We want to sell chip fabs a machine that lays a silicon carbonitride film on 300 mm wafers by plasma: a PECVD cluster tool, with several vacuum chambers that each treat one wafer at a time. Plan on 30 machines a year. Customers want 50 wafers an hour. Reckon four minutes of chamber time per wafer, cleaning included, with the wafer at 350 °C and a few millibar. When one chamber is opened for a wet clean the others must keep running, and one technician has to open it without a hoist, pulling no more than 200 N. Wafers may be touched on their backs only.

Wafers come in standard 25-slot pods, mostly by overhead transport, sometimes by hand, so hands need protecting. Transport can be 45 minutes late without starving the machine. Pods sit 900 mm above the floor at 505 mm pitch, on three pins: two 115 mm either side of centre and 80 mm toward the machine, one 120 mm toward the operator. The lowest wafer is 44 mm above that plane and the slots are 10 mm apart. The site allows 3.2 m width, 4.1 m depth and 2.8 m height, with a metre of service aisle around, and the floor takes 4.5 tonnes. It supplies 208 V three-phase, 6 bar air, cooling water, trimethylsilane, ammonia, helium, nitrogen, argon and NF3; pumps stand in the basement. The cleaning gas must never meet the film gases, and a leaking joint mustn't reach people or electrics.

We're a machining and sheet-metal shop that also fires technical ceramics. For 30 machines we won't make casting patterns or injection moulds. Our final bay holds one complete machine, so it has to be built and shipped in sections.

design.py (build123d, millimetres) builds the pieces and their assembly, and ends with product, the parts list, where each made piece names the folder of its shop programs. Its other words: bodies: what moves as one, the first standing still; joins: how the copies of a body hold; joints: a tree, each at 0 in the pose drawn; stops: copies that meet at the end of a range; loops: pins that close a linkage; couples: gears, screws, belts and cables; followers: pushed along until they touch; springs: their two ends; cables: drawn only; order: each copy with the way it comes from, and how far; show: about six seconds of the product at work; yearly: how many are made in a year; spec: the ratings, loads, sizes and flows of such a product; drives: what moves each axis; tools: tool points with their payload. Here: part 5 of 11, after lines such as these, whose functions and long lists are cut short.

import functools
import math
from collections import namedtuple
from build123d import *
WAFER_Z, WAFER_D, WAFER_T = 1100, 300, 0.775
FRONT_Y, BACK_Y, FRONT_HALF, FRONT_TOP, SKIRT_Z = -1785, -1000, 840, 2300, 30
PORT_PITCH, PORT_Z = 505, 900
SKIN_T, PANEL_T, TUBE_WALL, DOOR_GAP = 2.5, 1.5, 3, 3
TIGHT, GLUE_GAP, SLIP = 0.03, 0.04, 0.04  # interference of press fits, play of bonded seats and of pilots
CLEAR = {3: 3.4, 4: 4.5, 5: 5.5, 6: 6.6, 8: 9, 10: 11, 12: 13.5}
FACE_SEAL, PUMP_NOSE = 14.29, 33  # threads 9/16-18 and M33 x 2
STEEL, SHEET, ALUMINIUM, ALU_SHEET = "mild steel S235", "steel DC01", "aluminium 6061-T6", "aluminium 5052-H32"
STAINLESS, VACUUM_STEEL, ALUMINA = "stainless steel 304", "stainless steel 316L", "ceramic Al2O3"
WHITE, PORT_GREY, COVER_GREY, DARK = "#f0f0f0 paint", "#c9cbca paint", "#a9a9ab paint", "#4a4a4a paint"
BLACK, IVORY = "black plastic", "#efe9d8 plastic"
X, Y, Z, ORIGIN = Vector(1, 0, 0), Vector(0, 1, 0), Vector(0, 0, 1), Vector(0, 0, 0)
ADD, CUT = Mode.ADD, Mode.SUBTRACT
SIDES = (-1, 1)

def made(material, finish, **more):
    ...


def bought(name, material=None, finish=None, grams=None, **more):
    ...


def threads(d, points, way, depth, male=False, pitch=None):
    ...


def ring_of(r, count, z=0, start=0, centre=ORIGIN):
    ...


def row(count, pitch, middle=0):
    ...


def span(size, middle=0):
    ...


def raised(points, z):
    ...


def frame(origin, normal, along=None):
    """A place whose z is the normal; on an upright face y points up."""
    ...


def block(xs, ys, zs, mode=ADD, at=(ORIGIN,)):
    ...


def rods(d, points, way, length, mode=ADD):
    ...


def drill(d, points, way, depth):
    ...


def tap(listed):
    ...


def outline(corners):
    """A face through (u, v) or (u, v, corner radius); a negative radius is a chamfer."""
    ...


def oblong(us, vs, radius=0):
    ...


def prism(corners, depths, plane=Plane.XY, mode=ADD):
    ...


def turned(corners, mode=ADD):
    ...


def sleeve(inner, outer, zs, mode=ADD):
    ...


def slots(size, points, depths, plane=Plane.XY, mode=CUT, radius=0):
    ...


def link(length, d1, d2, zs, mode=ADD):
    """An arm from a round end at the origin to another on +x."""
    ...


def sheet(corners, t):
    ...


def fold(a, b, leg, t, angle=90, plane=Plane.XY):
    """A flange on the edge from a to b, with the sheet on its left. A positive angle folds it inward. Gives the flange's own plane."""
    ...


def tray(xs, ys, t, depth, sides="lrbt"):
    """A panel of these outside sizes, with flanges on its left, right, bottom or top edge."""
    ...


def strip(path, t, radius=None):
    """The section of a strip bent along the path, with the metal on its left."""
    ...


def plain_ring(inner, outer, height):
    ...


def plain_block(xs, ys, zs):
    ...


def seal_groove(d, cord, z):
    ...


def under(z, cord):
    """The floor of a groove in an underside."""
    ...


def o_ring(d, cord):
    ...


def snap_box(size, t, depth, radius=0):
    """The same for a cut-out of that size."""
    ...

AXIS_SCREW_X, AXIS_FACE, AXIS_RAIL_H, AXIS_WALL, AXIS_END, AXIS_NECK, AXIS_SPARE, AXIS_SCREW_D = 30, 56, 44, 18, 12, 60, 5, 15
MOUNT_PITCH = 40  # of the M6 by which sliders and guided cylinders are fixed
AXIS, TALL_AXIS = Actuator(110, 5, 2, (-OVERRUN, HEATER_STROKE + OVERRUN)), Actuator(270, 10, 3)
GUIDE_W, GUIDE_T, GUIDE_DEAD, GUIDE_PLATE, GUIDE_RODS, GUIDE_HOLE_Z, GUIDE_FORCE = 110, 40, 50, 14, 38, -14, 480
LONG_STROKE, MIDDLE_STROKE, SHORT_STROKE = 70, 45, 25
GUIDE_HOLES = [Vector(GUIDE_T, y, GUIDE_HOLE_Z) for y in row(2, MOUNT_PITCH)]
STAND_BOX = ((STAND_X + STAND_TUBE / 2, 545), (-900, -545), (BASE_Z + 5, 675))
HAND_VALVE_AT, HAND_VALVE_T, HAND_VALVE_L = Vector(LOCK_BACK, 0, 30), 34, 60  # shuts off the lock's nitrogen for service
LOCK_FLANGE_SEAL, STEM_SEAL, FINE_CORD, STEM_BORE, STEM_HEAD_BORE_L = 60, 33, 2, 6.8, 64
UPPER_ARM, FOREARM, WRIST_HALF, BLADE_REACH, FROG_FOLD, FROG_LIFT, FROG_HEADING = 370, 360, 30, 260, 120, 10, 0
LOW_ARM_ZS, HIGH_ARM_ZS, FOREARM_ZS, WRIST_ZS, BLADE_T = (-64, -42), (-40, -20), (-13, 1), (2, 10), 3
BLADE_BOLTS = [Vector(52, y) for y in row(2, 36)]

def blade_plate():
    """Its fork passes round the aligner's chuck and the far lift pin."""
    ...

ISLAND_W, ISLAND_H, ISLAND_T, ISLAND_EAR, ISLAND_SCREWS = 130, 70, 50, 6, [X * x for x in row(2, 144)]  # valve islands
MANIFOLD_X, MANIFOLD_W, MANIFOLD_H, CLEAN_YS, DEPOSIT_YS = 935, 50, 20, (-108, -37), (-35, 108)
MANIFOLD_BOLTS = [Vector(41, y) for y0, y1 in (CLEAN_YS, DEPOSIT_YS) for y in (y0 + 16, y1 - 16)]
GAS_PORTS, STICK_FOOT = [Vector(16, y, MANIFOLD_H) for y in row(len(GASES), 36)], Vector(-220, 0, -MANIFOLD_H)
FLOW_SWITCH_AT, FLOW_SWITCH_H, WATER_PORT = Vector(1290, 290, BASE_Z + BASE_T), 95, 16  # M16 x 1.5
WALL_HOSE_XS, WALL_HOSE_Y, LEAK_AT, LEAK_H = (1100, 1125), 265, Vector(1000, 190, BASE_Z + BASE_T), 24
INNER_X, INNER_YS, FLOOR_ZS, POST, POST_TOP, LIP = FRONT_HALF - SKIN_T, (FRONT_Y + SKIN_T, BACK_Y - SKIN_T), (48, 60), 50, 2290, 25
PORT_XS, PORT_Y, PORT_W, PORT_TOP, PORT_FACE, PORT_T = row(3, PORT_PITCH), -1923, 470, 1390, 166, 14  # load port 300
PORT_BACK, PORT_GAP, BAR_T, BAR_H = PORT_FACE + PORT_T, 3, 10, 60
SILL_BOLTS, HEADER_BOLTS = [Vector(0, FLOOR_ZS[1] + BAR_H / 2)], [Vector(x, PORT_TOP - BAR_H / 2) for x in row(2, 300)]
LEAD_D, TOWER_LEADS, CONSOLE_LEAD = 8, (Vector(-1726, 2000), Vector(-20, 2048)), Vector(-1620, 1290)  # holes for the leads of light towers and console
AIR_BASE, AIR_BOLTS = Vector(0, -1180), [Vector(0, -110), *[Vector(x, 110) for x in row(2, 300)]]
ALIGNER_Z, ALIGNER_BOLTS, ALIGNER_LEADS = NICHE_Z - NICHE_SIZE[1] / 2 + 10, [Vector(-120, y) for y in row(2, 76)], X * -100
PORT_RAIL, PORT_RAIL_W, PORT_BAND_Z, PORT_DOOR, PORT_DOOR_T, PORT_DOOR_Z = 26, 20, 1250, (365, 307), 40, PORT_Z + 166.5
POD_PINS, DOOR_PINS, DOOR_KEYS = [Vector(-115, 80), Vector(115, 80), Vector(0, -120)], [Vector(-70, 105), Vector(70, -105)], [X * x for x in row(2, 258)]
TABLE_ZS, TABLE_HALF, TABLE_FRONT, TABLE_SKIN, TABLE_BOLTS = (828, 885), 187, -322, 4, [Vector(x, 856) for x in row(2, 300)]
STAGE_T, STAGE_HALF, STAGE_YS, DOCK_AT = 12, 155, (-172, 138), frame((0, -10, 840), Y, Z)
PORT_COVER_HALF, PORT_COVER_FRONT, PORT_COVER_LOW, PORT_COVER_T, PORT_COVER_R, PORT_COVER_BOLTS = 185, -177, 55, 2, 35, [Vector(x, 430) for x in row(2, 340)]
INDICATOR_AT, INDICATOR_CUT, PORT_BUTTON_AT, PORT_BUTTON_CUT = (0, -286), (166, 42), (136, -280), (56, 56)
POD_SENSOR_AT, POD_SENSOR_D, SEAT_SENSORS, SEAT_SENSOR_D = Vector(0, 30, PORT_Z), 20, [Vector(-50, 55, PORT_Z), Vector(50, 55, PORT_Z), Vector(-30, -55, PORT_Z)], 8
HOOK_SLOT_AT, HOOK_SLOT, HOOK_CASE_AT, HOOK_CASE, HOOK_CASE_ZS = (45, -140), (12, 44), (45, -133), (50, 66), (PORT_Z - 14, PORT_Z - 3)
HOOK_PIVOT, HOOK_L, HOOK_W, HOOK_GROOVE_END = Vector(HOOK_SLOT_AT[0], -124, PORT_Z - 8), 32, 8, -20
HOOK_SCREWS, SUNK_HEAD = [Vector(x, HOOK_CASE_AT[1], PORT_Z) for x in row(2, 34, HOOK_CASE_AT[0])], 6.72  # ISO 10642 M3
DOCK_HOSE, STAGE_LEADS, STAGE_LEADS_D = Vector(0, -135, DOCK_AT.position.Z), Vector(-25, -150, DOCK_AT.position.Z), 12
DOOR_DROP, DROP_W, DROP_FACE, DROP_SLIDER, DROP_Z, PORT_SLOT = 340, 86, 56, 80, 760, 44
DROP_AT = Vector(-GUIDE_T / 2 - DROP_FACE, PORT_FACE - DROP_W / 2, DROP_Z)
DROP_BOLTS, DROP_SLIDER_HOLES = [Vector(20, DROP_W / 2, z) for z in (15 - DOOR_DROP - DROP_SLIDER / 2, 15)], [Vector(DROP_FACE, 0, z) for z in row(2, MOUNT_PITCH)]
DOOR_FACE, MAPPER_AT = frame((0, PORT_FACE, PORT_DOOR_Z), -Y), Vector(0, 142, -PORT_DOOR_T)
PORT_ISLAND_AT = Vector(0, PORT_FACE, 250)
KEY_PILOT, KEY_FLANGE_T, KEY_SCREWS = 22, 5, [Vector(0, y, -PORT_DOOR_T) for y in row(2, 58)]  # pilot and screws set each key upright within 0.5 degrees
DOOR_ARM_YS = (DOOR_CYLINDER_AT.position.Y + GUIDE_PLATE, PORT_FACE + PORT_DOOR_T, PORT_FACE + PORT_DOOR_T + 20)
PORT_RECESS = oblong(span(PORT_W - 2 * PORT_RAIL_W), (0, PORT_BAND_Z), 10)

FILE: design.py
PORT_OPENINGS = oblong(span(PORT_DOOR[0] + 2), span(PORT_DOOR[1] + 2, PORT_DOOR_Z), 13), oblong(span(PORT_SLOT), span(DOOR_DROP + GUIDE_W + 8, DROP_Z - DOOR_DROP / 2), 6)
DOCK_LUG_YS = [DOCK_AT.position.Y + LONG_STROKE + GUIDE_PLATE + t for t in (0, 16)]


def behind_port(points):
    return [Vector(p.X, PORT_BACK, p.Y) for p in points]


@made(ALUMINIUM, PORT_GREY)
def make_port_plate():
    face, half = Plane.XZ.offset(-PORT_FACE), PORT_W / 2
    with BuildPart() as part:
        prism(oblong((-half, half), (SKIRT_Z, PORT_TOP)), (-PORT_T, PORT_RAIL), face)
        prism(PORT_RECESS, (0, PORT_RAIL), face, CUT)
        for opening in PORT_OPENINGS:
            prism(opening, (-PORT_T, 0), face, CUT)
        drill(8, behind_port(SILL_BOLTS), -Y, PORT_T)
        drill(8, behind_port(HEADER_BOLTS), -Y, 20)
        drill(CLEAR[8], behind_port(TABLE_BOLTS) + [DROP_AT + p + Y * PORT_T for p in DROP_BOLTS], -Y, PORT_T)
        drill(CLEAR[5], behind_port(PORT_COVER_BOLTS), -Y, PORT_T)
        drill(4, [PORT_ISLAND_AT + p for p in ISLAND_SCREWS], Y, 10)
    return part.part


@made(ALUMINIUM, "#8fbf9c paint")
def make_port_door():
    with BuildPart() as part:
        slots(PORT_DOOR, [(0, 0)], (-PORT_DOOR_T, 0), mode=ADD, radius=12)
        slots((190, 150), [(0, 55)], (-PORT_DOOR_T, -22), radius=10)
        drill(KEY_PILOT, DOOR_KEYS, -Z, PORT_DOOR_T)
        drill(4, [key + p for key in DOOR_KEYS for p in KEY_SCREWS], Z, 12)
        drill(50.2, DOOR_PINS, -Z, 4)
        drill(12, DOOR_PINS, -Z, PORT_DOOR_T)
        drill(8, [MAPPER_AT], Z, 16)
    return part.part

@bought("wafer mapping sensor, reflected laser, 24 V, stud M8", "aluminium", "black anodised", 140, threads=threads(8, [ORIGIN], Z, 12, True))
def make_wafer_mapper():  # looks over the door's edge as it goes down
    with BuildPart() as part:
        slots((90, 50), [(0, 15)], (-18, 0), mode=ADD, radius=4)
        slots((70, 12), [(0, 28)], (-1, 0), radius=3)
        rods(8, [ORIGIN], Z, 12)
    return part.part


@made(STAINLESS, "#c4c4c4 paint")
def make_door_pin():
    with BuildPart() as part:
        turned([(0, -16), (6 - GLUE_GAP / 2, -16, -0.5), (6 - GLUE_GAP / 2, -4), (25, -4), (25, 0), (22, 0), (22, -2), (4.5, -2), (4.5, 11, 3), (0, 11)])
        drill(3, [Z * -16], Z, 21)
        drill(5, [Z * -16], Z, 8)  # for the suction tube
        drill(2, [(4.5, 0, 3)], -X, 9)
    return part.part


KEY_DRIVE = "vane air actuator with pod latch key, 90 degrees, 0.9 N m, pilot 22, flange with two holes M4"


@bought(KEY_DRIVE, "aluminium", "#7d9a86 paint", 190)
def make_key_drive():
    nose = (KEY_PILOT - SLIP) / 2
    with BuildPart() as part:
        turned([(2.55, 0), (nose, 0), (nose, -PORT_DOOR_T), (22, -PORT_DOOR_T), (22, -PORT_DOOR_T - 30), (0, -PORT_DOOR_T - 30), (0, -60), (2.55, -60)])
        slots((16, 2 * KEY_SCREWS[1].Y + 14), [(0, 0)], (-PORT_DOOR_T - KEY_FLANGE_T, -PORT_DOOR_T), mode=ADD, radius=6)
        drill(5.1, [ORIGIN], -Z, 60)
        drill(CLEAR[4], KEY_SCREWS, -Z, KEY_FLANGE_T)
    return part.part


@bought(KEY_DRIVE, "stainless steel", "stainless steel", 12)
def make_latch_key():
    with BuildPart() as part:
        rods(5, [Z * -59.9], Z, 66)
        slots((4, 13), [(0, 0)], (6, 9), mode=ADD, radius=1.5)
    return part.part


@made(ALUMINIUM, PORT_GREY)
def make_door_arm():
    (y0, y1, y2), top = DOOR_ARM_YS, PORT_DOOR_Z - 40
    with BuildPart() as part:
        prism([(y0, DROP_Z - 35), (y2, DROP_Z - 35, 5), (y2, top, 5), (y1, top), (y1, DROP_Z + 35, 8), (y0, DROP_Z + 35)], span(36), Plane.YZ)
        drill(CLEAR[6], [(0, y0, z) for z in row(2, MOUNT_PITCH, DROP_Z)], Y, y2 - y0)
        drill(11, [(0, y0 + 20, z) for z in row(2, MOUNT_PITCH, DROP_Z)], Y, y2 - y0)
    return part.part


DROP, DROP_FORCE = "rodless air cylinder 32 x 340 with ball rail, rod lock and reed switches, 480 N at 6 bar", 480


@bought(DROP, "aluminium", "aluminium", 3400, threads=threads(8, DROP_BOLTS, -Y, 14))
def make_drop_cylinder():
    low, high = -DOOR_DROP - DROP_SLIDER / 2 - 1, DROP_SLIDER / 2 + 1
    with BuildPart() as part:
        block((0, 44), span(DROP_W), (low - 20, high + 20))
        block((30, 44), span(50), (low, high), CUT)
        drill(8, DROP_BOLTS, -Y, 14)
    return part.part


@bought(DROP, "aluminium", "black anodised", 600, threads=threads(6, DROP_SLIDER_HOLES, -X, 14))
def make_drop_slider():
    with BuildPart() as part:
        block((30.1, DROP_FACE), span(49.9), span(DROP_SLIDER))
        drill(6, DROP_SLIDER_HOLES, -X, 14)
    return part.part


@made(ALUMINIUM, PORT_GREY)
def make_port_table():
    (low, top), floor = TABLE_ZS, DOCK_AT.position.Z
    half = [(TABLE_HALF, TABLE_FRONT, 25), (TABLE_HALF, 20, 150), (205, 80, 150), (205, PORT_FACE, 0)]
    with BuildPart() as part:
        prism(half + [(-x, y, r) for x, y, r in half[::-1]], TABLE_ZS)
        slots((GUIDE_W + 14, 270), [(0, -25)], (floor, top), radius=11)
        slots((105, 390), [(x, -70) for x in row(2, 245)], (low, top - TABLE_SKIN), radius=10)
        slots((2 * TABLE_HALF - 24, 86), [(0, TABLE_FRONT + 51)], (low, top - TABLE_SKIN), radius=16)
        slots(INDICATOR_CUT, [INDICATOR_AT], (low, top), radius=2)
        slots(PORT_BUTTON_CUT, [PORT_BUTTON_AT], (low, top), radius=2)
        drill(6, [(DOCK_AT * Pos(0, p.Y, p.Z)).position for p in GUIDE_HOLES], -Z, floor - low)
        drill(LEAD_D, [DOCK_HOSE], -Z, floor - low)
        drill(STAGE_LEADS_D, [STAGE_LEADS], -Z, floor - low)
        drill(11.5, [(x, PORT_FACE, floor + GUIDE_T / 2) for x in row(2, MOUNT_PITCH)], -Y, 60)
        drill(8, [(p.X, PORT_FACE, p.Y) for p in TABLE_BOLTS], -Y, 22)
    return part.part


@made(ALUMINIUM, "#c4c9c4 paint")
def make_pod_stage():
    (y0, y1), z = STAGE_YS, DOCK_AT.position.Z + GUIDE_T / 2
    half = [(95, y0, 30), (STAGE_HALF, y0 + 70, 30), (STAGE_HALF, y1, 20)]
    with BuildPart() as part:
        prism(half + [(-x, y, r) for x, y, r in half[::-1]], (PORT_Z - STAGE_T, PORT_Z))
        block(span(70), DOCK_LUG_YS, (z - 12, PORT_Z))
        drill(CLEAR[6], [(x, DOCK_LUG_YS[0], z) for x in row(2, MOUNT_PITCH)], Y, 16)
        drill(POD_SENSOR_D, [POD_SENSOR_AT], -Z, STAGE_T)
        drill(SEAT_SENSOR_D, SEAT_SENSORS, -Z, STAGE_T)
        slots(HOOK_SLOT, [HOOK_SLOT_AT], (PORT_Z - STAGE_T, PORT_Z), radius=5)
        slots([v + 0.6 for v in HOOK_CASE], [HOOK_CASE_AT], (PORT_Z - STAGE_T, HOOK_CASE_ZS[1]), radius=5)
        prism(oblong(span(HOOK_SLOT[0], HOOK_PIVOT.X), (HOOK_CASE_AT[1], HOOK_GROOVE_END), 5), (PORT_Z - STAGE_T, HOOK_CASE_ZS[1]), mode=CUT)  # for the clamp's tubes
        drill(CLEAR[3], HOOK_SCREWS, -Z, STAGE_T)
        with Locations(*HOOK_SCREWS):
            Cone(0, SUNK_HEAD / 2, SUNK_HEAD / 2, align=(Align.CENTER, Align.CENTER, Align.MAX), mode=CUT)
        drill(12, raised(POD_PINS, PORT_Z), -Z, STAGE_T)
    return part.part


# The hook lies in its slot until the sensors see a pod seated; it then swings up over the ledge in the pod's base. The dock moves only with the hook up.
POD_CLAMP, POD_CLAMP_TORQUE = "flat air cylinder with pod hold-down hook, 6 bar, locks past centre and holds 300 N, with reed switches", 0.6
HOOK_THREADS = threads(3, raised(HOOK_SCREWS, HOOK_CASE_ZS[1]), -Z, 8)


@bought(POD_CLAMP, "aluminium", "black anodised", 85, threads=HOOK_THREADS)
def make_pod_clamp_case():
    with BuildPart() as part:
        slots(HOOK_CASE, [HOOK_CASE_AT], HOOK_CASE_ZS, mode=ADD, radius=5)
        slots((HOOK_W + 0.2, HOOK_SLOT[1]), [HOOK_SLOT_AT], HOOK_CASE_ZS)
        rods(4, [HOOK_PIVOT - X * HOOK_W], X, 2 * HOOK_W)
        tap(HOOK_THREADS)
    return part.part


@bought(POD_CLAMP, "stainless steel", "stainless steel", 12)
def make_pod_hook():
    y, z = HOOK_PIVOT.Y, HOOK_PIVOT.Z
    with BuildPart() as part:
        rods(8, [HOOK_PIVOT - X * HOOK_W / 2], X, HOOK_W)
        prism([(y, z - 2), (y, z + 2), (y - HOOK_L + 5, z + 2), (y - HOOK_L + 4, PORT_Z, 1), (y - HOOK_L, PORT_Z, 1), (y - HOOK_L, z - 2, 1)], span(HOOK_W, HOOK_PIVOT.X), Plane.YZ)
        drill(4.1, [HOOK_PIVOT - X * HOOK_W], X, 2 * HOOK_W)
    return part.part


@bought("ISO10642 M3x8")
def make_sunk_screw():
    with BuildPart() as part:
        turned([(0, -8), (1.5, -8, -0.3), (1.5, 1.5 - SUNK_HEAD / 2), (SUNK_HEAD / 2, 0), (0, 0)])
        prism(ring_of(1.15, 6), (-1.1, 0), mode=CUT)
    return part.part


def flush_sensor(d):
    with BuildPart() as part:
        rods(d - GLUE_GAP, [ORIGIN], -Z, STAGE_T)
    return part.part


@bought("pod presence sensor 20 x 12, reflected light, 24 V, bonded flush", "pc", "#6a6a6a plastic", 8)
def make_pod_sensor():
    return flush_sensor(POD_SENSOR_D)


@bought("pod placement sensor 8 x 12, optical, range 3, 24 V, bonded flush", "pc", "#6a6a6a plastic", 3)
def make_seat_sensor():
    return flush_sensor(SEAT_SENSOR_D)


@made(STAINLESS, "stainless steel")
def make_pod_pin():
    with BuildPart() as part:
        turned([(0, 1 - STAGE_T), (6 + TIGHT / 2, 1 - STAGE_T, -0.5), (6 + TIGHT / 2, 13, 5.9), (0, 13)])
    return part.part


@made(ALU_SHEET, PORT_GREY)
def make_port_cover():
    x, t = PORT_COVER_HALF, PORT_COVER_T
    with BuildPart() as part:
        corners = strip([(28 - x, PORT_FACE), (-x, PORT_FACE), (-x, PORT_COVER_FRONT), (x, PORT_COVER_FRONT), (x, PORT_FACE), (x - 28, PORT_FACE)], t)
        for k in (2, 3):
            corners[k], corners[-k - 1] = (*corners[k][:2], PORT_COVER_R), (*corners[-k - 1][:2], PORT_COVER_R - t)
        prism(corners, (PORT_COVER_LOW, TABLE_ZS[0] - 1))
        slots((35, 45), [(0, 230)], (-PORT_COVER_FRONT - t, -PORT_COVER_FRONT), Plane.XZ, radius=3)
        drill(3.8, behind_port(PORT_COVER_BOLTS), -Y, PORT_T + t)
    return part.part


@bought("TAPPING 4.8x22")
def make_cover_screw():
    with BuildPart() as part:
        turned([(0, -22), (0.5, -22), (2.4, -18.2), (2.4, 0), (4.55, 0), (4.55, 2.3), (3, 4), (0, 4)])
    return part.part


@bought("port status lamps, 6 LED 24 V, snap-in 175 x 52", "pc", "#1c1c1c plastic", 60)
def make_port_indicator():
    with BuildPart() as part:
        slots((175, 52), [(0, 0)], (0, 1.5), mode=ADD, radius=2)
        snap_box(INDICATOR_CUT, TABLE_SKIN, 18, 2)
    return part.part


@bought("lit load button 24 V, snap-in 72 x 72", "pc", "#b8bc3c plastic", 40)
def make_port_button():
    with BuildPart() as part:
        slots((72, 72), [(0, 0)], (0, 1.5), mode=ADD, radius=4)
        rods(26, [ORIGIN], Z, 4)
        snap_box(PORT_BUTTON_CUT, TABLE_SKIN, 22, 2)
    return part.part


# ================================================================ Front end: air robot and aligner
# Three links turn on hollow servo joints; a ball screw on the mast lifts their column. The leads run inside column, joints and arms.
# A joint has its origin on the underside of its flange: motor, encoder and reducer hang below, the output on its crossed rollers stands above.
SERVO_FLANGE_T, SERVO_RISE, SERVO_PILOT, SERVO_BORE, SERVO_THREAD = 8, 16, 2, 18, 12


class Servo:
    def __init__(self, size, d, length, screw, count, rated, peak, watts):
        self.name = f"hollow servo joint {d}: strain wave reducer {size}, 100 to 1, {rated} N m, crossed roller output, AC servo 230 V {watts} W with encoder"
        self.d, self.length, self.screw, self.rated, self.peak = d, length, screw, rated, peak
        self.flange_d, self.output_d = d + 28, d - 20
        self.case_bolts, self.output_bolts = ring_of(d / 2 + 7, count), ring_of(d / 2 - 17, count)
        self.threads = threads(screw, raised(self.output_bolts, SERVO_RISE + SERVO_PILOT), -Z, SERVO_THREAD)


SHOULDER, ELBOW, WRIST = Servo(20, 90, 60, 5, 4, 40, 82, 200), Servo(17, 80, 50, 4, 3, 24, 54, 120), Servo(14, 70, 44, 4, 3, 7.8, 28, 50)
AIR_LINK, AIR_HAND, AIR_LIFT, AIR_WRIST, AIR_HEADING = 330, 400, (-165, 100), Vector(-PORT_PITCH, -1100), -90
AIR_WALL, AIR_FLOOR, AIR_LEAD_ROOM, AIR_COVER_T, AIR_COVER_XS, AIR_CHANNEL, AIR_HAND_T = 5, 7, 12, 2, (60, 230), 24, 8
AIR_COLUMN_D, AIR_COLUMN_BORE, AIR_COLUMN_LOW, AIR_FLAT, AIR_SPOT_FACE = 120, 85, 490, 53, 44
AIR_BASE_T, MAST_W, MAST_T, MAST_WEB, MAST_TOP, MAST_FRONT, MAST_R = 15, 180, 5, 70, 745, -75, 50
MAST_FOOT, MAST_BACK, MAST_LEAD_HOLE = FLOOR_ZS[1] + AIR_BASE_T, AIR_FLAT + AXIS_FACE + MAST_T, Vector(50, 105)
MAST_AXIS_Z, MAST_SCREW = AIR_COLUMN_LOW + AIR_LIFT[0] - AXIS_SPARE, Vector(MAST_W / 2, MAST_BACK - 45, (MAST_FOOT + MAST_TOP) / 2)
AIR_COLUMN_BOLTS = [Vector(0, AIR_SPOT_FACE, AIR_COLUMN_LOW + TALL_AXIS.slider / 2 + p.Z) for p in TALL_AXIS.slider_holes]


def arm_height(carried):
    return AIR_FLOOR + AIR_LEAD_ROOM + carried.length


AIR_COLUMN_TOP = WAFER_Z - arm_height(ELBOW) - arm_height(WRIST) - 3 * SERVO_RISE


def air_angles(wrist, heading):
    """The directions of upper arm, forearm and hand."""
    run = Vector(wrist) - AIR_BASE
    way, half = math.degrees(math.atan2(run.Y, run.X)) % 360, math.degrees(math.acos(run.length / 2 / AIR_LINK))
    return way + half, way - half, heading


def servo_case(size):
    r, rim, output, tube = (size.d - SLIP) / 2, size.flange_d / 2, size.output_d / 2 + 0.05, SERVO_BORE / 2 + 3.05
    with BuildPart() as part:
        turned([(tube, -size.length), (r - 1, -size.length, 2), (r - 1, -12), (r, -10), (r, 0), (rim, 0), (rim, SERVO_FLANGE_T, -1), (output, SERVO_FLANGE_T), (output, 0), (tube, 0)])
        drill(CLEAR[size.screw], size.case_bolts, Z, SERVO_FLANGE_T)
    return part.part


def servo_output(size):
    r, bore, top = (size.output_d - SLIP) / 2, SERVO_BORE / 2, SERVO_RISE + SERVO_PILOT
    with BuildPart() as part:
        turned([(bore, -size.length), (bore + 3, -size.length), (bore + 3, 0.1), (r, 0.1), (r, top, -0.5), (bore, top, 1)])
        tap(size.threads)
    return part.part


@bought(SHOULDER.name, "aluminium and steel", "black anodised", 1300)
def make_shoulder_case():
    return servo_case(SHOULDER)


@bought(SHOULDER.name, "bearing steel", "ground steel", 550, threads=SHOULDER.threads)
def make_shoulder_output():
    return servo_output(SHOULDER)


@bought(ELBOW.name, "aluminium and steel", "black anodised", 900)
def make_elbow_case():
    return servo_case(ELBOW)


@bought(ELBOW.name, "bearing steel", "ground steel", 410, threads=ELBOW.threads)
def make_elbow_output():
    return servo_output(ELBOW)


@bought(WRIST.name, "aluminium and steel", "black anodised", 620)
def make_wrist_case():
    return servo_case(WRIST)


@bought(WRIST.name, "bearing steel", "ground steel", 290, threads=WRIST.threads)
def make_wrist_output():
    return servo_output(WRIST)


@made(STEEL, WHITE)
def make_air_robot_base():
    with BuildPart() as part:
        slots((330, 260), [(0, 0)], (FLOOR_ZS[1], MAST_FOOT), mode=ADD, radius=10)
        drill(CLEAR[10], raised(AIR_BOLTS, FLOOR_ZS[1]), Z, AIR_BASE_T)
    return part.part


@made(STEEL, WHITE)
def make_air_robot_mast():  # a channel for the lift, with a roof folded over it through which the column rises
    t, edge, top, front = MAST_T, MAST_W / 2 - 2 * MAST_T, MAST_TOP - 2 * MAST_T, MAST_FRONT - MAST_BACK
    with BuildPart() as part:
        tray(span(MAST_W), (MAST_FOOT, top), t, MAST_WEB, "lr")
        fold((edge, top), (-edge, top), 2 * t, t)
        prism([(MAST_W / 2, -4 * t), (-MAST_W / 2, -4 * t), (-MAST_W / 2, front, MAST_R), (MAST_W / 2, front, MAST_R)], (-MAST_TOP, t - MAST_TOP), Plane.XZ)
        drill(AIR_COLUMN_D + 2, [(0, MAST_TOP, -MAST_BACK)], -Y, t)
        drill(CLEAR[8], [Y * (MAST_AXIS_Z + p.Z) for p in TALL_AXIS.rail_holes], -Z, t)
        drill(25, [MAST_LEAD_HOLE], -Z, t)
        drill(5, [(-MAST_W / 2, MAST_SCREW.Z, MAST_SCREW.Y - MAST_BACK)], X, MAST_W)
    return part.part


@made(ALU_SHEET, WHITE)
def make_mast_cover():
    x, y, t = MAST_W / 2 + AIR_COVER_T, MAST_FRONT - AIR_COVER_T, AIR_COVER_T
    with BuildPart() as part:
        corners = strip([(-x, MAST_BACK - 2 * MAST_T), (-x, y), (x, y), (x, MAST_BACK - 2 * MAST_T)], t)
        for k in (1, 2):
            corners[k], corners[-k - 1] = (*corners[k][:2], MAST_R + t), (*corners[-k - 1][:2], MAST_R)
        prism(corners, (MAST_FOOT, MAST_TOP))
        drill(CLEAR[5], [MAST_SCREW + X * t], -X, 2 * x)
    return part.part


@made(ALUMINIUM, "aluminium")
def make_air_robot_column():  # its flat lies on the lift's slider; the screws go in through the opposite wall
    r, bore, seat, low, top = AIR_COLUMN_D / 2, AIR_COLUMN_BORE / 2, SHOULDER.d / 2, AIR_COLUMN_LOW, AIR_COLUMN_TOP
    with BuildPart() as part:
        turned([(bore, low), (r, low, -1), (r, top, -1), (seat, top, -1), (seat, top - SHOULDER.length - 2), (bore, top - SHOULDER.length - 2)])
        block(span(AIR_COLUMN_D), (AIR_FLAT, r), (low, low + TALL_AXIS.slider), CUT)
        drill(CLEAR[6], AIR_COLUMN_BOLTS, Y, r)
        drill(12, AIR_COLUMN_BOLTS, -Y, AIR_COLUMN_D)
        drill(SHOULDER.screw, raised(SHOULDER.case_bolts, top), -Z, 16)
    return part.part


def output_seat(size, t):
    """The pilot and the bolt holes by which a link sits on a joint's output."""
    drill(size.output_d, [ORIGIN], Z, SERVO_PILOT)
    drill(CLEAR[size.screw], size.output_bolts, Z, t)


def arm_room(driving, carried, wall, zs, mode=ADD):
    """The part of an arm that its cover shuts, up to the flange of the joint that it carries."""
    link(AIR_LINK - carried.flange_d - 1, driving.flange_d - 2 * wall, carried.flange_d - 2 * wall, zs, mode)


def air_arm(driving, carried):
    top, end = arm_height(carried), X * AIR_LINK
    with BuildPart() as part:
        link(AIR_LINK, driving.flange_d, carried.flange_d, (0, top))
        arm_room(driving, carried, AIR_WALL, (AIR_FLOOR, top), CUT)
        block((AIR_LINK - carried.flange_d, AIR_LINK), span(AIR_CHANNEL), (AIR_FLOOR, top), CUT)
        drill(carried.d, [end + Z * top], -Z, top - AIR_FLOOR)
        rods(14, [X * x for x in AIR_COVER_XS], Z, top)
        drill(4, raised([X * x for x in AIR_COVER_XS] + [end + p for p in carried.case_bolts], top), -Z, 12)
        output_seat(driving, AIR_FLOOR)
        drill(SERVO_BORE, [ORIGIN], Z, AIR_FLOOR)
    return part.part


def arm_cover(driving, carried):
    with BuildPart() as part:
        arm_room(driving, carried, 0, (0, AIR_COVER_T))
        drill(CLEAR[4], [X * x for x in AIR_COVER_XS], Z, AIR_COVER_T)
    return part.part


@made(ALUMINIUM, "aluminium")
def make_air_robot_upper_arm():
    return air_arm(SHOULDER, ELBOW)


@made(ALU_SHEET, WHITE)
def make_upper_arm_cover():
    return arm_cover(SHOULDER, ELBOW)


@made(ALUMINIUM, "aluminium")
def make_air_robot_forearm():
    return air_arm(ELBOW, WRIST)


@made(ALU_SHEET, WHITE)
def make_forearm_cover():
    return arm_cover(ELBOW, WRIST)


# The air robot's blade holds the wafer by suction: 0.6 bar on two pads give 75 N, which hold it to 15 g. A foil shuts the channel in its underside.
SUCTION_INLET, SUCTION_FORK_X, SUCTION_PADS, SUCTION_PAD, SUCTION_PAD_DEEP = X * 84, 200, [Vector(BLADE_REACH, y) for y in row(2, 98)], (50, 14), 0.4
SUCTION_W, SUCTION_DEEP, FOIL_W, FOIL_T, HAND_BORE, ELBOW_H = 3, 1.5, 10, 0.5, 8, 8


def suction_fork(width):
    """From the inlet to both pads."""
    w, x, end = width / 2, SUCTION_FORK_X, SUCTION_PADS[-1]
    half = [(SUCTION_INLET.X - w, w), (x - w, w), (x - w, end.Y + w), (end.X + w, end.Y + w), (end.X + w, end.Y - w), (x + w, end.Y - w)]
    return [(u, -v, 1) for u, v in half] + [(u, v, 1) for u, v in half[::-1]]


@made(ALUMINA, IVORY)
def make_suction_blade():
    with BuildPart() as part:
        blade_plate()
        prism(suction_fork(FOIL_W + 0.6), (-BLADE_T, FOIL_T - BLADE_T), mode=CUT)
        prism(suction_fork(SUCTION_W), (-BLADE_T, SUCTION_DEEP - BLADE_T), mode=CUT)
        slots(SUCTION_PAD, [(p.X, p.Y) for p in SUCTION_PADS], (-SUCTION_PAD_DEEP, 0), radius=6)
        drill(2, [*SUCTION_PADS, SUCTION_INLET], -Z, BLADE_T)
    return part.part


@made(STAINLESS, "stainless steel")
def make_blade_foil():
    with BuildPart() as part:
        sheet(suction_fork(FOIL_W), FOIL_T)
    return part.part


@bought("tube elbow 4 with a bonding foot 14", "stainless steel", "stainless steel", 5)
def make_suction_elbow():
    with BuildPart() as part:
        turned([(0, 0), (7, 0), (7, 1.5), (4, 1.5), (4, ELBOW_H, 1), (0, ELBOW_H)])
        drill(2, [ORIGIN], Z, ELBOW_H - 2)
        drill(2, [Z * (ELBOW_H - 3.5)], -X, 4)
    return part.part


@made(ALUMINIUM, "aluminium")
def make_air_robot_hand():
    root = AIR_HAND - BLADE_REACH
    with BuildPart() as part:
        link(root + 40, 80, 60, (0, AIR_HAND_T))
        output_seat(WRIST, AIR_HAND_T)
        drill(HAND_BORE, [ORIGIN], Z, AIR_HAND_T)  # for the suction tube
        slots((90, 30), [(root - 45, 0)], (0, AIR_HAND_T), radius=12)
        drill(4, [p + X * root for p in BLADE_BOLTS], Z, AIR_HAND_T)
    return part.part


# The aligner turns the wafer on a suction chuck, and a line sensor reads its edge and notch. The origin lies under the chuck, on the shelf
ALIGNER_XS, ALIGNER_W, ALIGNER_H, ALIGNER_TOP_T, ALIGNER_ROOM_W = (-160, 168), 100, 70, 10, 54
STEPPER_W, STEPPER_L, STEPPER_PILOT, STEPPER_SHAFT, STEPPER_SHAFT_L, STEPPER_UNION, SUCTION_BORE = 42, 44, 22, 8, 26, 10, 3
STEPPER_Z, STEPPER_BOLTS, STEPPER_HEAD_DEEP = ALIGNER_H - ALIGNER_TOP_T, [Vector(v, v) for v in row(2, 31)], 4  # NEMA 17
CHUCK_D, CHUCK_STEM, CHUCK_T, CHUCK_ZS, CHUCK_LAND, CHUCK_RECESS = 60, 20, 6, (ALIGNER_H + 2, WAFER_Z - 5 - ALIGNER_Z), 3, 0.5
CHUCK_SOCKET, CHUCK_SOCKET_L, CHUCK_PADS = STEPPER_SHAFT, 16, ring_of(14, 6)
EDGE_SENSOR_AT = Vector(WAFER_D / 2, 0, ALIGNER_H)
STEPPER = "stepper motor NEMA 17 with encoder and driver, 24 V 40 W, 0.3 N m, hollow shaft 8 with a rotary suction union"
STEPPER_THREADS = threads(3, STEPPER_BOLTS, -Z, 6)


@made(ALUMINIUM, "black anodised")
def make_aligner_frame():
    with BuildPart() as part:
        prism(oblong(ALIGNER_XS, span(ALIGNER_W), 8), (0, ALIGNER_H))
        prism(oblong((ALIGNER_XS[0] + 8, ALIGNER_XS[1] - 8), span(ALIGNER_ROOM_W), 11), (0, STEPPER_Z), mode=CUT)
        drill(STEPPER_PILOT, [Z * STEPPER_Z], Z, ALIGNER_TOP_T)
        drill(CLEAR[3], raised(STEPPER_BOLTS, ALIGNER_H), -Z, ALIGNER_TOP_T)
        drill(6.5, raised(STEPPER_BOLTS, ALIGNER_H), -Z, STEPPER_HEAD_DEEP)
        drill(8, [EDGE_SENSOR_AT], -Z, ALIGNER_TOP_T)
        drill(6, ALIGNER_BOLTS, Z, 16)
    return part.part


@bought(STEPPER, "aluminium and steel", "black paint", 400, threads=STEPPER_THREADS)
def make_stepper_case():
    with BuildPart() as part:
        prism(oblong(span(STEPPER_W), span(STEPPER_W), -4), (-STEPPER_L, 0))
        rods(STEPPER_PILOT - SLIP, [ORIGIN], Z, 2)
        rods(16, [Z * -STEPPER_L], -Z, STEPPER_UNION)
        drill(STEPPER_SHAFT + 0.1, [Z * 2], -Z, STEPPER_L + 2)
        drill(SUCTION_BORE, [Z * -STEPPER_L], -Z, STEPPER_UNION)
        tap(STEPPER_THREADS)
    return part.part


@bought(STEPPER, "stainless steel", "stainless steel", 20)
def make_stepper_shaft():
    with BuildPart() as part:
        sleeve(SUCTION_BORE, STEPPER_SHAFT - GLUE_GAP / 2, (0.1 - STEPPER_L, STEPPER_SHAFT_L))
    return part.part


@made(ALUMINIUM, "#8d8d85 anodised")
def make_aligner_chuck():  # the bond to the shaft seals the suction; the wafer lies on its rim and six pads; 0.6 bar of suction hold it with 120 N
    low, top = CHUCK_ZS
    with BuildPart() as part:
        turned([(0, low), (CHUCK_STEM / 2, low, -0.5), (CHUCK_STEM / 2, top - CHUCK_T, 3), (CHUCK_D / 2, top - CHUCK_T, -0.5), (CHUCK_D / 2, top), (0, top)])
        drill(CHUCK_D - 2 * CHUCK_LAND, [Z * top], -Z, CHUCK_RECESS)
        rods(6, raised(CHUCK_PADS, top), -Z, CHUCK_RECESS)
        drill(CHUCK_SOCKET, [Z * low], Z, CHUCK_SOCKET_L)
        drill(SUCTION_BORE, [Z * low], Z, top - low)
    return part.part


@bought("wafer edge sensor, laser line 14 in a fork, 24 V, stud M8", "aluminium", "#3a3a3a plastic", 160, threads=threads(8, [ORIGIN], -Z, 12, True))
def make_edge_sensor():
    with BuildPart() as part:
        prism([(-15, 0), (18, 0), (18, 80), (-15, 80), (-15, 62), (8, 62), (8, 18), (-15, 18)], span(30), Plane.XZ)
        rods(8, [ORIGIN], -Z, 12)
    return part.part


# ================================================================ Vacuum fittings, gas panel and electrics
PUMP_VALVE, PUMP_VALVE_STROKE, PUMP_PORT = "vacuum angle valve, nose M33 x 2 with FKM seal, side port KF40, bellows, air to open, spring shut", 12, Vector(65, 0, -55)


@bought(PUMP_VALVE, "stainless steel", "stainless steel", 1500, threads=threads(PUMP_NOSE, [ORIGIN], Z, 14, True))
def make_pump_valve_body():
    with BuildPart() as part:
        turned([(0, -170), (30, -170), (30, -100), (35, -100), (35, 0), (PUMP_NOSE / 2, 0), (PUMP_NOSE / 2, 14), (0, 14)])
        revolve(Plane(PUMP_PORT, Y, Z) * outline([(0, 0), (27.5, 0), (27.5, 3), (22, 4.5), (22, 45), (0, 45)]), Axis(PUMP_PORT, X))  # KF40 flange
        turned([(0, -150), (6.05, -150), (6.05, -85), (26, -85), (26, -20), (12.5, -20), (12.5, 14), (0, 14)], CUT)
        drill(38, [PUMP_PORT], -X, PUMP_PORT.X)
        drill(41.2, [PUMP_PORT], -X, 2.5)
    return part.part


@bought(PUMP_VALVE, "stainless steel", "stainless steel", 150)
def make_pump_valve_poppet():
    with BuildPart() as part:
        turned([(0, -130), (6, -130), (6, -28), (20, -28), (20, -20), (0, -20)])
    return part.part


# A fitting seals by an O-ring in its shoulder, which goes metal to metal on the wall.
FITTING_THREAD, PORT_SEAL, GAUGE_L, RELIEF_L = threads(FACE_SEAL, [ORIGIN], -Z, 12, True), 18, 100, 45


@bought("ORING 16x2", "rubber FKM", "black rubber")
def make_port_seal():
    return o_ring(PORT_SEAL, FINE_CORD)


def port_seal_groove():
    seal_groove(PORT_SEAL, FINE_CORD, under(0, FINE_CORD))


def gauge_head():
    with BuildPart() as part:
        turned([(2.3, -12), (FACE_SEAL / 2, -12), (FACE_SEAL / 2, 0), (13, 0), (13, 22), (30, 22), (30, GAUGE_L, 3), (0, GAUGE_L), (0, 40), (2.3, 40)])
        port_seal_groove()
    return part.part


@bought("capacitance gauge 13 mbar with vacuum switch, 24 V, nose 9/16-18", "stainless steel", "#9a9a9a paint", 600, threads=FITTING_THREAD)
def make_vacuum_gauge():
    return gauge_head()


@bought("Pirani and piezo gauge 0.001 to 1300 mbar with vacuum and atmosphere switches, 24 V, nose 9/16-18", "stainless steel", "#9a9a9a paint", 450, threads=FITTING_THREAD)
def make_lock_gauge():  # a door or gate is let open only at equal pressures
    return gauge_head()


VENT_INLET = Vector(32, 0, 13)


@bought("hand valve 1/4 for nitrogen, 10 bar, red lock-out knob, stud M8 with a jam collar", "stainless steel", "#d01818 plastic", 210, threads=threads(8, [ORIGIN], -Z, 10, True))
def make_hand_valve():
    middle = Z * HAND_VALVE_T / 2
    with BuildPart() as part:
        block(span(28), span(28), (0, HAND_VALVE_T))
        rods(8, [ORIGIN], -Z, 10)
        rods(12, [middle - X * HAND_VALVE_L / 2], X, HAND_VALVE_L)
        rods(30, [middle + Y * 14], Y, 10)
        rods(24, [middle + Y * 24], Y, 28)
    return part.part


@bought("nitrogen vent valve with filter and two-stage restrictor, 6 slm to 100 mbar and 60 slm above, solenoid 24 V, spring shut, nose 9/16-18", "stainless steel", "stainless steel", 280, threads=FITTING_THREAD)
def make_vent_valve():
    with BuildPart() as part:
        turned([(0, -12), (FACE_SEAL / 2, -12), (FACE_SEAL / 2, 0), (16, 0), (16, 26), (13, 26), (13, 62, 2), (0, 62)])
        rods(10, [Z * VENT_INLET.Z], X, VENT_INLET.X)
        drill(4.6, [Z * -12], Z, 28)
        drill(4.6, [Z * VENT_INLET.Z], X, VENT_INLET.X)
        port_seal_groove()
    return part.part


@bought("relief check valve, vacuum tight, opens 20 mbar over the room, nose 9/16-18", "stainless steel", "stainless steel", 140, threads=FITTING_THREAD)
def make_relief_valve():  # passes the vent's whole 60 slm at 40 mbar: 1.7 kN on the transfer lid
    with BuildPart() as part:
        turned([(3, -12), (FACE_SEAL / 2, -12), (FACE_SEAL / 2, 0), (13, 0), (13, RELIEF_L, -2), (6, RELIEF_L), (6, 24), (0, 24), (0, 20), (3, 20)])
        prism(ring_of(15.6, 6), (4, 14))
        drill(6, [ORIGIN], Z, 20)
        port_seal_groove()
    return part.part


# Each stick is screwed down on its manifold over a metal C-seal, as surface mount 1.125, and by its foot to the tray. NF3 and the fuels meet in no pipe:
# the clean manifold feeds the remote source, the other the gas block, each through a final valve of its own. Argon and nitrogen enter at the dead ends, and purge past every port.
GAS_BORE, GAS_PASSAGE_D, STICK_L, STICK_W, STICK_H, STICK_AXIS, C_SEAT, STICK_SQUARE = 4.6, 6.4, 255, 29, 28, 14, (7.4, 0.6), 21.8
STICK_BOLTS, STICK_INLET = [Vector(x, y) for x in row(2, STICK_SQUARE) for y in row(2, STICK_SQUARE)], Vector(-STICK_L, 0, STICK_AXIS)
MFC_TOP, STICK_PILOT = Vector(-100, 0, 135), Vector(-31, 0, STICK_H + 70)
Manifold = namedtuple("Manifold", "ys ports outlet way")
CLEAN, DEPOSIT = (Manifold(ys, ports, Vector(GAS_PORTS[0].X, ys[s > 0], MANIFOLD_H / 2), Y * s) for s, ys, ports in ((-1, CLEAN_YS, GAS_PORTS[:2]), (1, DEPOSIT_YS, GAS_PORTS[2:])))
FINAL_L, FINAL_BODY, FINAL_PILOT = 74, (24, 52), Vector(0, 40, 38)
MALE_L, MALE_HEX = 15.7, 6.5  # face seal 1/4 male


def face_seal_male(tip, way):
    """Bead, nose, thread and hexagon behind the tip. The tube that meets it brings its gland, gasket and loose nut."""
    at, bead = frame(tip, way), 7.85 / 2
    rim = [(0, -MALE_L), (FACE_SEAL / 2, -MALE_L), (FACE_SEAL / 2, -4.8), (6.1, -4.8), (6.1, -0.4), (bead + 0.9, -0.4), (bead + 0.2, 0), (bead - 0.2, 0), (bead - 0.9, -0.4), (0, -0.4)]
    add(at * Solid.revolve(Plane.XZ * outline(rim), 360, Axis.Z))
    prism(ring_of(9.15, 6), (-MALE_L - MALE_HEX, -MALE_L), Plane(at))


def passage_length(manifold):
    return max(abs(port.Y - manifold.outlet.Y) for port in manifold.ports) + 4


def manifold_piece(manifold):
    with BuildPart() as part:
        block((0, MANIFOLD_W), manifold.ys, (0, MANIFOLD_H))
        drill(GAS_BORE, manifold.ports, -Z, MANIFOLD_H / 2)
        drill(C_SEAT[0], manifold.ports, -Z, C_SEAT[1])
        drill(4, [port + p for port in manifold.ports for p in STICK_BOLTS], -Z, 12)
        drill(GAS_PASSAGE_D, [manifold.outlet], -manifold.way, passage_length(manifold))
        drill(6, [p for p in MANIFOLD_BOLTS if manifold.ys[0] < p.Y < manifold.ys[1]], Z, 14)
    return part.part


@made(VACUUM_STEEL, "stainless steel")
def make_gas_manifold():
    return manifold_piece(DEPOSIT)


@made(VACUUM_STEEL, "stainless steel")
def make_clean_manifold():
    return manifold_piece(CLEAN)


@bought("diaphragm valve 1/4, 316L, air to open, spring shut; inlet weld stub, outlet face seal 1/4 male", "stainless steel 316L", "stainless steel", 190)
def make_final_valve():  # drawn open, without its diaphragm
    with BuildPart() as part:
        rods(6.35, [Z * -4], Z, FINAL_BODY[0] + 4)
        block(span(24), (-MANIFOLD_H / 2, 12), FINAL_BODY)
        rods(27, [(0, 12, FINAL_PILOT.Z)], Y, 34)
        face_seal_male(Z * FINAL_L, Z)
        drill(GAS_BORE, [Z * -4], Z, FINAL_L + 4)
    return part.part


GAS_BREAK_L = 75


@bought("ceramic gas break 1/4 with RF choke, 5 kV; nose 9/16-18, inlet face seal 1/4 male", "stainless steel and alumina", IVORY, 110, threads=FITTING_THREAD)
def make_gas_break():  # the gas block is live, the line earthed
    with BuildPart() as part:
        turned([(0, -12), (FACE_SEAL / 2, -12), (FACE_SEAL / 2, 0), (13, 0), (13, 14), (9, 14), (9, GAS_BREAK_L - MALE_L - 2), (0, GAS_BREAK_L - MALE_L - 2)])
        prism(ring_of(15.6, 6), (4, 14))
        face_seal_male(Z * GAS_BREAK_L, Z)
        drill(GAS_BORE, [Z * -12], Z, GAS_BREAK_L + 12)
        port_seal_groove()
    return part.part


def valve_island(count):
    with BuildPart() as part:
        block(span(2 * ISLAND_SCREWS[1].X + 14), span(30), (0, ISLAND_EAR))
        block(span(ISLAND_W), span(ISLAND_H), (0, ISLAND_T))
        block(span(1), span(ISLAND_H), (ISLAND_T - 20, ISLAND_T), CUT, [X * x for x in row(count + 1, (ISLAND_W - 44) / count)])
        drill(CLEAR[4], ISLAND_SCREWS, Z, ISLAND_EAR)
    return part.part


@bought("pilot valve island 6 bar, 24 V, fieldbus: six valves 3/2 and one 5/3 with open centre, 12 wide; separate supply for the interlock", "pa6", "#7c8ca0 plastic", 650)
def make_pilot_island():  # the one 5/3 spool works both final valves, so that no command can open the two at once
    return valve_island(7)


@bought("valve island 6 bar, 24 V, fieldbus with 16 inputs: five valves 5/3 with closed centre and one for suction, 14 wide", "pa6", "#7c8ca0 plastic", 700)
def make_port_island():
    return valve_island(6)


@bought("water leak detector 24 V, 1 NC, with 1.5 m of sensing cable, stud M5", "pa6", "#2848c8 plastic", 80, threads=threads(5, [ORIGIN], -Z, 8, True))
def make_leak_detector():
    with BuildPart() as part:
        turned([(0, -8), (2.5, -8), (2.5, 0), (20, 0), (20, LEAK_H, 3), (0, LEAK_H)])
    return part.part


@bought("metal C-seal 1/4 for surface mount, 316L", "stainless steel", "stainless steel", 0.2)
def make_stick_seal():  # drawn as crushed between its two seats
    return plain_ring(GAS_BORE, C_SEAT[0] - 0.2, 2 * C_SEAT[1])


@bought("gas stick 1.125 inch, 316L: hand valve, regulator, filter, mass flow controller 5 slm 24 V, air valve; inlet face seal 1/4 male, outlet C-seal", "stainless steel", "stainless steel", 2600,
        threads=threads(5, [STICK_FOOT], Z, 14))
def make_gas_stick():
    end = MALE_L + MALE_HEX - STICK_L
    with BuildPart() as part:
        block((end, STICK_W / 2), span(STICK_W), (0, STICK_H))
        block((end, end + 25), span(STICK_W), (-MANIFOLD_H, 0))
        drill(5, [STICK_FOOT], Z, 14)
        face_seal_male(STICK_INLET, -X)
        block(span(105, MFC_TOP.X), span(28), (STICK_H, MFC_TOP.Z))
        for x, d, h in ((STICK_PILOT.X, 27, STICK_PILOT.Z - STICK_H), (-166, 24, 60), (-193, 27, 85), (-220, 24, 55)):
            rods(d, [(x, 0, STICK_H)], Z, h)
        drill(GAS_BORE, [STICK_INLET], X, STICK_L + 3)
        drill(GAS_BORE, [ORIGIN], Z, STICK_AXIS)
        drill(C_SEAT[0], [ORIGIN], Z, C_SEAT[1])
        drill(CLEAR[4], STICK_BOLTS, Z, STICK_H)
    return part.part

@bought("water flow switch 24 V, 2 to 20 l/min, 10 bar, nose M16 x 1.5", "brass", "brass", 420, threads=threads(WATER_PORT, [ORIGIN], -Z, 30, True, 1.5))
def make_flow_switch():  # the water from generator and source returns through it
    with BuildPart() as part:
        turned([(0, -30), (WATER_PORT / 2, -30, -1), (WATER_PORT / 2, 0), (15, 0), (15, 72, -3), (6, 72), (6, FLOW_SWITCH_H, -1), (0, FLOW_SWITCH_H)])
        prism(ring_of(17.4, 6), (0, 14))
        prism(oblong((10, 40), span(20), 2), (22, 62))  # reed contact
        drill(9, [Z * FLOW_SWITCH_H], -Z, FLOW_SWITCH_H + 30)
    return part.part


# Rail devices have their backs on z = 0, on a rail along x.
RAIL_L, RAIL_W, RAIL_H, RAIL_GAP, BOARD, BOARD_Z = 500, 35, 7.5, 2, (72, 100, 1.6), 16
BOARD_INLET_X, BOARD_OUTLET_X, BOARD_TERMINAL_Y = -26, 16.5, 40  # supply and outputs at the lower edge, switches at the upper


def din_rail(length):
    with BuildPart() as part:
        half = [(12.5, 0), (RAIL_W / 2, 0), (RAIL_W / 2, -1), (13.5, -1), (13.5, -RAIL_H)]
        prism([(12.5, 1 - RAIL_H), *half, *[(-y, z) for y, z in half[::-1]], (-12.5, 1 - RAIL_H)], span(length), Plane.YZ)
    return part.part


@bought("DIN rail 35 x 7.5, 500 long", "zinc steel", "zinc steel", 165)
def make_device_rail():
    return din_rail(RAIL_L)


@bought("DIN rail 35 x 7.5, 330 long", "zinc steel", "zinc steel", 110)
def make_short_rail():
    return din_rail(330)


def rail_clip(width):
    edge = RAIL_W / 2
    for s in SIDES:
        prism([(s * y, z) for y, z in ((edge + 0.1, 0), (edge + 0.1, -1), (edge - 0.5, -1), (edge + 0.3, -4), (edge + 1.5, -4), (edge + 1.5, 0))], span(width), Plane.YZ)


Device = namedtuple("Device", "width height depth poles")
MAIN_SWITCH, CONTACTOR, SUPPLY, SERVO_DRIVE, ROBOT_DRIVE = Device(54, 90, 75, 3), Device(55, 122, 118, 3), Device(40, 125, 113, 3), Device(45, 150, 118, 4), Device(76, 150, 118, 6)
HEAT_CONTROL, SAFETY, VALVES, TERMINALS, CARRIER = Device(45, 110, 115, 3), Device(45, 100, 115, 4), Device(110, 120, 80, 10), Device(60, 62, 48, 8), Device(BOARD[0] + 4, BOARD[1], BOARD_Z, 0)


def rail_device(width, height, depth, poles):
    with BuildPart() as part:
        block(span(width), span(height), (0, depth - 22))
        block(span(width), span(height - 44), (0, depth))
        drill(6, [(x, y, depth - 22) for x in row(poles, width / poles) for y in row(2, height - 20)], -Z, 8)
        rail_clip(width)
    return part.part


@bought("lockable main switch and breaker, 3-pole C63, 208 V", "pa6", "#d8d8d4 plastic", 380)
def make_main_switch():
    return rail_device(*MAIN_SWITCH)


@bought("mains contactor for rail, 3 poles of 65 A at 208 V, coil 24 V", "pa6", "#55585c plastic", 900)
def make_contactor():
    return rail_device(*CONTACTOR)


@bought("switched-mode supply for rail, 208 V to 24 V, 10 A, fused", "pa6", "#c8ccd0 plastic", 430)
def make_power_supply():
    return rail_device(*SUPPLY)


@bought("servo drive 230 V 1 kW, fused, up to 4 axes, brake output, safe torque off", "pc", "#2c2c2c plastic", 1100)
def make_servo_drive():
    return rail_device(*SERVO_DRIVE)


@bought("servo drive 208 V, fused: two axes 48 V 10 A, one axis 230 V 400 W with brake output, safe torque off", "pc", "#2c2c2c plastic", 1700)
def make_vacuum_robot_drive():
    return rail_device(*ROBOT_DRIVE)


@bought("heater controller 208 V 3 kW, thyristor, fuse 20 A, thermocouple input", "pc", "#3c4c64 plastic", 600)
def make_heater_controller():
    return rail_device(*HEAT_CONTROL)


@bought("safety relay 24 V, 2 channels, two zones: stop buttons and doors; light curtain", "pa6", "#e0c020 plastic", 300)
def make_safety_relay():
    return rail_device(*SAFETY)


@bought("valve terminal 6 bar with fieldbus inputs and outputs, 24 V", "pa6", "#7c8ca0 plastic", 1400)
def make_valve_terminal():  # its cylinder valves are 5/3 with closed centre, so that nothing drops on a stop
    return rail_device(*VALVES)


TRANSFER_VALVES, TRANSFER_RAIL = Device(324, 120, 80, 13), frame((STAND_BOX[0][1] - PANEL_T - RAIL_H, sum(STAND_BOX[1]) / 2, 310), -X)


@bought("valve terminal 6 bar, 24 V, fieldbus with 40 inputs and 4 outputs: 13 valves, 18 wide", "pa6", "#7c8ca0 plastic", 3600)
def make_transfer_terminal():  # eight gates, two pedestals and three pump valves
    return rail_device(*TRANSFER_VALVES)


@bought("terminal row 10 x 4 mm2 with earth and end stops", "pa6", "#a0a0a0 plastic", 160)
def make_terminal_row():
    return rail_device(*TERMINALS)


@bought("board carrier for DIN rail, 72 x 100", "pa6", "#3c8c54 plastic", 50)
def make_board_carrier():
    (_, h, t), z = BOARD, BOARD_Z
    half = [(h / 2 - 2, 3), (h / 2 - 2, z), (h / 2 + 0.1, z), (h / 2 + 0.1, z + t), (h / 2 - 0.5, z + t), (h / 2 + 0.4, z + t + 3), (h / 2 + 1.6, z + t + 3), (h / 2 + 1.6, 0)]
    with BuildPart() as part:
        prism(half + [(-y, v) for y, v in half[::-1]], span(CARRIER.width), Plane.YZ)
        rail_clip(CARRIER.width)
    return part.part


@made("FR4", "green plastic")
def make_interlock_board():  # lets gas, RF and heater on only while lid, water, vacuum and extraction switches are closed
    return plain_block(span(BOARD[0]), span(BOARD[1]), (0, BOARD[2]))


DEVICES = {make_main_switch: MAIN_SWITCH, make_contactor: CONTACTOR, make_power_supply: SUPPLY, make_servo_drive: SERVO_DRIVE, make_vacuum_robot_drive: ROBOT_DRIVE, make_heater_controller: HEAT_CONTROL,
           make_safety_relay: SAFETY, make_valve_terminal: VALVES, make_terminal_row: TERMINALS, make_board_carrier: CARRIER}

# ================================================================ Assembly plan: places, bodies, joints and order
PLACES, SCREWS, SPOTS, BODIES, ORDER = {}, {}, {}, {"frame": []}, []
JOINS, JOINTS, STOPS, LOOPS, COUPLES, SPRINGS, DRIVES, TOOLS, CABLES, MATES, FEET, FOLLOWERS = ([] for _ in range(12))
